**Clothes hanger for open rails**

**Who it is for and why**
- For people who keep shirts, jackets and coats on an open clothes rack, where the hanger is always in view.
- It is sold by a design studio as a lasting household object. This is a premium product: finish matters more than cost, but it must stay sensible to make in small lots.

**What it must do**
- Hang on round rails of 19 to 32 mm diameter, put on and taken off by hand.
- Stay on the rail when it is knocked straight upward. Taking it off should need a deliberate movement.
- Take garments with neck openings from 130 mm wide. The rail must pass above the neckline.
- Carry a 2.5 kg coat, spread over both shoulders, without a lasting bend.
- Hang level within 5 degrees when empty.

**Size and mass**
- Shoulder span: 400 to 500 mm.
- Height: 200 mm at most.
- Room taken along the rail: 25 mm at most.
- Mass: 400 g at most.

**Surface and environment**
- Indoors, with damp clothes at times; wiped with a cloth.
- No coating that can chip or rub off on clothes.
- Nothing may stand more than 0.5 mm proud of the faces that clothes rest on, and no burr may catch cloth.

**Making**
- 1,200 hangers a year.
- Made by a small metalworking shop.
- No forming die made for this product: the volume will not pay for one.
- The shop's press brake has only straight and gooseneck punches.

**Design reasoning**

**What the coat and the rail ask for**

The coat weighs 25 N. With a 130 mm neck opening, it bears on each shoulder from about 65 mm off centre to the tip, so each half acts about 145 mm out. The hanger's own weight adds about 3.5 N. Everything hangs from one place at mid-span.

The rail sets the other sizes. A 32 mm rail must get in, settle and stay, and it must pass over the neckline.

**Keeping the rail in**

The usual answer is a separate wire hook above the shoulders. It would fit in 200 mm, but an upward knock lets the rail slip out along its curve, and its joint would carry the whole load. A plain inverted V laid over the rail is simpler and lighter, but it also jumps off when knocked.

I choose a frame that closes under the rail. One strip forms two outer shoulder arms, folds back at each tip through a flat foot, and returns as an inner inverted V parallel to the arms. The right arm runs to the centre and turns down in a short lip, which makes the hook. The left arm stops early and leaves the entry.

A straight bar from tip to tip would also close the frame, but it would lie far below the rail and stop a knock only after a long lift. The inner V has its apex about 46 mm below the inside of the hook. A 32 mm rail can drop only about 10 mm before the apex stops it, and a 19 mm rail about 25 mm.

The channel between arm and leg is 36 mm clear, and so is the gap between the lip and the short arm. The largest rail passes with 4 mm to spare. The short arm ends about 43 mm off centre, so the gap stays inside the neck opening.

The lip ends 19 mm from the outer corner, which leaves about 17 mm on its inner face. A 32 mm rail touches 12.5 mm from the inner corner (16 × tan 38°), so every rail in the range rests on the lip's flat.

**The slope of the shoulders**

At 38 degrees the arm lies 51 mm below the outer corner at the edge of the neck (65 × tan 38°), and the underside of a 32 mm rail lies 39 mm below it. The rail clears the neckline by 12 mm. At 30 degrees this margin falls below 1 mm. At 42 degrees the hanger would be about 207 mm high, which is too much.

**Why the arms are braced**

Because the left arm is cut, the left half of the coat hangs through the inner V and the right side. With only the folds joining arms to legs, the right tip would see 28.5 N × 223 mm, less what bears on the right arm itself. That is about 5,300 Nmm, or 400 MPa in a 20 × 2 mm strip, and the strip would bend for good.

Two struts on each side, 92 and 194 mm down from the corner, tie arm and leg into a ladder and split the arm into rough thirds. The highest stresses then lie at the upper right strut:

- In the arm, at the screw's seat: 28.5 N × 72.5 mm = 2,070 Nmm, over a modulus of 8.2 mm³, gives about 250 MPa.
- In the leg, at the threaded hole: 12.5 N × 193 mm, plus 290 Nmm for the hanger's own weight, gives 2,700 Nmm. Over 10.7 mm³ that is also about 250 MPa.

**Strip size and steel**

Damp clothes and a bare surface lead to stainless steel 304. Annealed, it yields near 230 MPa, which is too low. I order it 1/8 hard to ASTM A666, with a proof stress of 380 MPa, so the strip works at about two thirds of that.

The strip is 20 × 2 mm. At 1.5 mm thick, the leg's hole would see about 440 MPa. At 3 mm, the strip alone would weigh about 510 g. At 25 mm wide, the limit along the rail, it would weigh about 425 g.

**Struts that do not snag**

Welded pins would leave heat tint on bare steel and pull a thin strip out of shape. A through-bolt with a nut under the leg would give a strong thread, but it would add four nuts that stand 2 mm proud under the legs, in full view. I use countersunk M4 × 40 screws, threaded into the leg itself. Their length sets the 40 mm across arm and leg.

The 8 mm head sits in a 9 mm, 90 degree seat and ends 0.2 mm below the face. A thin nut under the arm clamps the arm against the head, so the arm cannot slide on the screw.

The head is slightly taller than the sheet is thick, and incomplete thread follows its cone for up to 1.4 mm. With one washer the nut would start 0.5 mm past the cone and bind there. With two 1 mm washers it starts 1.5 mm past it. The washers' 5.3 mm bore clears the cone, which is still 5.0 mm across under the arm.

**Folding a shape that returns on itself**

A laser-cut blank on the press brake is the obvious route at 1,200 a year, but the returned arms would strike the punches we have. Flat bar already has the right section, so it is cut to length, deburred and folded on a bender. All six bends have a 2 mm inside radius.

Lip and short arm lie in one line, so the shape cannot be folded from uncut bar: the bar would stand in the lip's way. The loose blank is folded lip first and held by its short arm for the last bend.

Holes made in the flat would carry the scatter of the bends. All eight are drilled after folding, in a jig, with each leg hole drilled through its seat. The strip is then passivated and left bare.

**Bought parts and assembly**

Each hanger takes four DIN 7991 M4 × 40 screws in A2-70, fully threaded to the head, four ISO 4035 thin nuts and eight ISO 7092 washers of 5.3 × 9 × 1 mm.

1. Slotted blocks in the channel hold the washers and nuts centred under the seats.
2. Each screw goes through arm, washers and nut, then right through the leg with a drop of thread locker.
3. The head is held with a key and the nut is tightened to about 1.5 Nm, a value still to be tested.

**Check against the brief**

- Rails of 19 to 32 mm: met, with 36 mm at gap and channel.
- Upward knock: the apex stops a straight lift; to be tested by hand.
- Neckline: met, 12 mm under the largest rail. A tall collar may still touch the rail; to be tested.
- 2.5 kg coat: met by calculation in the strip. Not shown in the upper right screw: it sees an estimated 330 MPa from the coat against 450, but 1.5 Nm on the nut adds about 210 MPa where the arm is clamped (1,500 / (0.2 × 4) = 1,875 N, over 8.8 mm²). The bending that reaches this length must be worked out, and the torque lowered or the screw thickened if the two pass 450. To be tested.
- Level when empty: met in balance; to be tested for friction, which can hold the hanger off level on a thick rail. The 36 mm gap, about 29 mm off centre, moves the centre of mass by 36 × 29 / 1,075 = 1 mm, which gives under 1 degree.
- Span 450 mm, height 181 mm, 20 mm along the rail: met.
- Mass: met, about 355 g. The strip is 1,075 × 20 × 2 mm, or 340 g before drilling, and the fasteners are the rest.
- Surface: met, except for burrs at the drilled holes. The steel has no coating. Heads are sunk 0.2 mm, screw tips stand 0.2 mm out under the legs, and washers and nuts lie at least 5.5 mm inside the strip's edges. Long edges are rounded to 0.3 mm and end corners to 1 mm. The eight holes must still be deburred after drilling.
- Making: no forming die is needed, only a bender and a drilling jig. Not shown until the shop confirms a bender that folds the tips through 142 degrees in this steel.
- Cost: not costed; the shop must price a small lot.

These weak spots remain:

- The open hook makes the frame springy on one side. Under 2.5 kg the left tip sinks by an estimated 30 to 38 mm and springs back.
- A 2.5 kg coat that bears only on the shoulder ends brings the screw to its limit. A 5 kg coat or a hard tug bends the hanger for good. This stays open: it takes thicker screws and a stronger strip, or the studio's answer on whether such loads count.
- Each screw has only 1.7 mm of full thread in the leg, or 2.4 turns. Their hold against the strut's bending is to be calculated before release.
- The land under each seat is only 0.25 mm thick.
- Set down on its feet, the hanger tips over at about 8 degrees.

design.py (build123d, millimetres) builds the pieces and their assembly, and ends with product, the parts list, where each made piece names the folder of its shop programs. Its other words: bodies: what moves as one, the first standing still; order: each copy with the way it comes from, and how far; stands: false if it is held, hung or bolted down; carries: the load of its use; yearly: how many are made in a year; spec: the ratings, loads, sizes and flows of such a product.

FILE: design.py
from math import cos, radians, sin, tan

from build123d import *


MATERIAL = "stainless steel 304"
TEMPER = "ASTM A666 1/8 hard, proof stress 380 MPa"  # annealed bar would take a set under a coat
SPAN = 450
WIDTH = 20
THICK = 2
SLOPE = 38  # of arms and legs
DEPTH = 40  # across an arm and its leg
BEND_R = 2  # inside
CORNER_R = 1  # at both free ends, dressed by hand before folding
EDGE_R = 0.3  # deburred all round
LIP = 19  # from the outer corner of the hook
ARM_END = 55  # from that corner; leaves 36 for a rail of 19 to 32
BRACES = (92, 194)  # from that corner, down each arm
SEAT_D = 9  # 90 degree seat for a DIN 7991 M4 head
SEAT_BORE = 5.5  # leaves a land under the seat, and lies inside the nut's bearing face
LEAD_IN_D = 4.2  # chamfer where the screw enters the leg

# Screw, DIN 7991 M4x40, fully threaded
THREAD = 4  # also tapped in the legs
PITCH = 0.7
SCREW_LENGTH = 40
HEAD_D, HEAD_HEIGHT = 8, 2.3
SOCKET_AF, SOCKET_DEPTH = 2.5, 1.8
TIP_CHAMFER = 0.4
RUN_OUT = 2 * PITCH  # incomplete thread under the head, as ordered at most

# Thin nut, ISO 4035 M4
NUT_AF, NUT_HEIGHT = 7, 2

# Washer, ISO 7092 size 5
WASHER_D, WASHER_THICK = 9, 1
WASHER_BORE = 5.3  # clears the cone of the head
WASHERS = 2  # on each screw; they keep the nut off the thread's run-out

SIN, COS, TAN = sin(radians(SLOPE)), cos(radians(SLOPE)), tan(radians(SLOPE))
CENTRE_R, OUTER_R = BEND_R + THICK / 2, BEND_R + THICK
TOP = (SPAN / 2 - OUTER_R + OUTER_R / tan(radians(SLOPE / 2))) * TAN  # outer corner of the hook
SUNK = (SEAT_D - THREAD) / 2 - HEAD_HEIGHT  # head below the face of the arm


def on_slope(side, down, below):
    """(x, z) so far down the left (-1) or right (1) arm, and so far below its outer face."""
    return side * (down * COS - below * SIN), TOP - down * SIN - below * COS


def centre_line():
    """Corners of the strip's centre line, from the end of the lip to the end of the short arm."""
    mid = THICK / 2
    hook = TOP - mid / COS
    apex = TOP - (DEPTH - mid) / COS
    tip, heel = (hook - mid) / TAN, (apex - mid) / TAN
    return [on_slope(-1, LIP, mid), (0, hook), (tip, mid), (heel, mid),
            (0, apex), (-heel, mid), (-tip, mid), on_slope(-1, ARM_END, mid)]


def braces(below=0):
    """The four screw axes, so far below the outer faces of the arms; z points outward."""
    return [Pos(0, 0, TOP) * Rot(0, side * SLOPE, 0) * Pos(side * down, 0, -below)
            for side in (-1, 1) for down in BRACES]


def make_strip():
    with BuildPart() as strip:
        with BuildSketch(Plane.XZ):
            with BuildLine():
                FilletPolyline(*centre_line(), radius=CENTRE_R)
            trace(line_width=THICK)
        extrude(amount=WIDTH / 2, both=True)
        ends = strip.faces().filter_by(lambda face: abs(face.area - WIDTH * THICK) < 0.01)
        fillet(ends.edges().filter_by(Axis.Y, reverse=True), CORNER_R)
        fillet(strip.faces().filter_by(Axis.Y).edges().filter_by(lambda edge: edge.length > WIDTH), EDGE_R)
        with Locations(*braces()):
            CounterSinkHole(SEAT_BORE / 2, SEAT_D / 2, THICK, counter_sink_angle=90)
        with Locations(*braces(DEPTH - THICK)):
            CounterSinkHole(THREAD / 2, LEAD_IN_D / 2, THICK, counter_sink_angle=90)
    return strip.part


def make_screw():
    rim = HEAD_HEIGHT - (HEAD_D - THREAD) / 2
    with BuildPart() as screw:
        with BuildSketch(Plane.XZ):
            Polygon((0, 0), (0, -SCREW_LENGTH), (THREAD / 2, -SCREW_LENGTH), (THREAD / 2, -HEAD_HEIGHT),
                    (HEAD_D / 2, -rim), (HEAD_D / 2, 0), align=None)
        revolve(axis=Axis.Z)
        chamfer(screw.edges().sort_by(Axis.Z)[0], TIP_CHAMFER)
        with BuildSketch():
            RegularPolygon(SOCKET_AF / 2, 6, major_radius=False)
        extrude(amount=-SOCKET_DEPTH, mode=Mode.SUBTRACT)
    return screw.part


def make_nut():
    corner = NUT_AF / 2 / cos(radians(30))
    bevel = (corner - NUT_AF / 2) * tan(radians(30))
    with BuildPart() as nut:
        with BuildSketch(Plane.XZ):
            Polygon((THREAD / 2, 0), (NUT_AF / 2, 0), (corner, bevel), (corner, NUT_HEIGHT - bevel),
                    (NUT_AF / 2, NUT_HEIGHT), (THREAD / 2, NUT_HEIGHT), align=None)
        revolve(axis=Axis.Z)
        with BuildSketch():
            RegularPolygon(corner, 6)
        extrude(amount=NUT_HEIGHT, mode=Mode.INTERSECT)
    return nut.part


def make_washer():
    with BuildPart() as washer:
        with BuildSketch():
            Circle(WASHER_D / 2)
            Circle(WASHER_BORE / 2, mode=Mode.SUBTRACT)
        extrude(amount=WASHER_THICK)
    return washer.part


if __name__ == "__main__":
    strip, screw, washer, nut = make_strip(), make_screw(), make_washer(), make_nut()
    assembly = Compound(children=[
        Location() * strip,  # Strip-1
        *[place * screw for place in braces(SUNK)],  # Screw
        *[place * washer for n in range(1, WASHERS + 1) for place in braces(THICK + n * WASHER_THICK)],  # Washer
        *[place * nut for place in braces(THICK + WASHERS * WASHER_THICK + NUT_HEIGHT)],  # Nut
    ])

STAINLESS = {"material": MATERIAL, "finish": "stainless steel"}
product = {
    "name": "Folded stainless steel clothes hanger",
    "yearly": 1200,
    "pieces": {
        "Strip": {"folder": "strip", "temper": TEMPER, **STAINLESS},
        "Screw": {"bought": "DIN7991 M4x40 countersunk socket screw, fully threaded to the head, A2-70", **STAINLESS,
                  "threads": [{"male": True, "d": THREAD, "pitch": PITCH,
                               "from": [0, 0, -HEAD_HEIGHT - RUN_OUT], "to": [0, 0, -SCREW_LENGTH]}]},
        "Washer": {"bought": "ISO7092 small washer 5.3 x 9 x 1", **STAINLESS},
        "Nut": {"bought": "ISO4035 M4", **STAINLESS},
    },
    "bodies": {"frame": ["Strip-1"]},
    # Washers and nut lie centred in a slotted block in the channel. The screw is turned through them and, with a drop
    # of thread locker, right through the leg; the nut is then tightened to 1.5 Nm against the held head
    "order": [{"put": ["Strip-1"]}] + [
        step for n, place in enumerate(braces(), 1) for step in (
            *[{"put": [f"Washer-{n + layer * len(braces())}"], "from": [0, -1, 0], "travel": WIDTH}
              for layer in range(WASHERS)],
            {"put": [f"Nut-{n}"], "from": [0, -1, 0], "travel": WIDTH},
            {"put": [f"Screw-{n}"], "from": list(place.z_axis.direction), "travel": SCREW_LENGTH + THICK})],
    # In use it hangs by its hook on a rail, free to swing; it rests on its feet only when set down
    "stands": False,
    "carries": [{"on": ["Strip-1"], "newtons": 25}],  # a 2.5 kg coat on both arms, borne by the hook
    "spec": {"size": [SPAN, WIDTH, 181], "grams": 355},
}
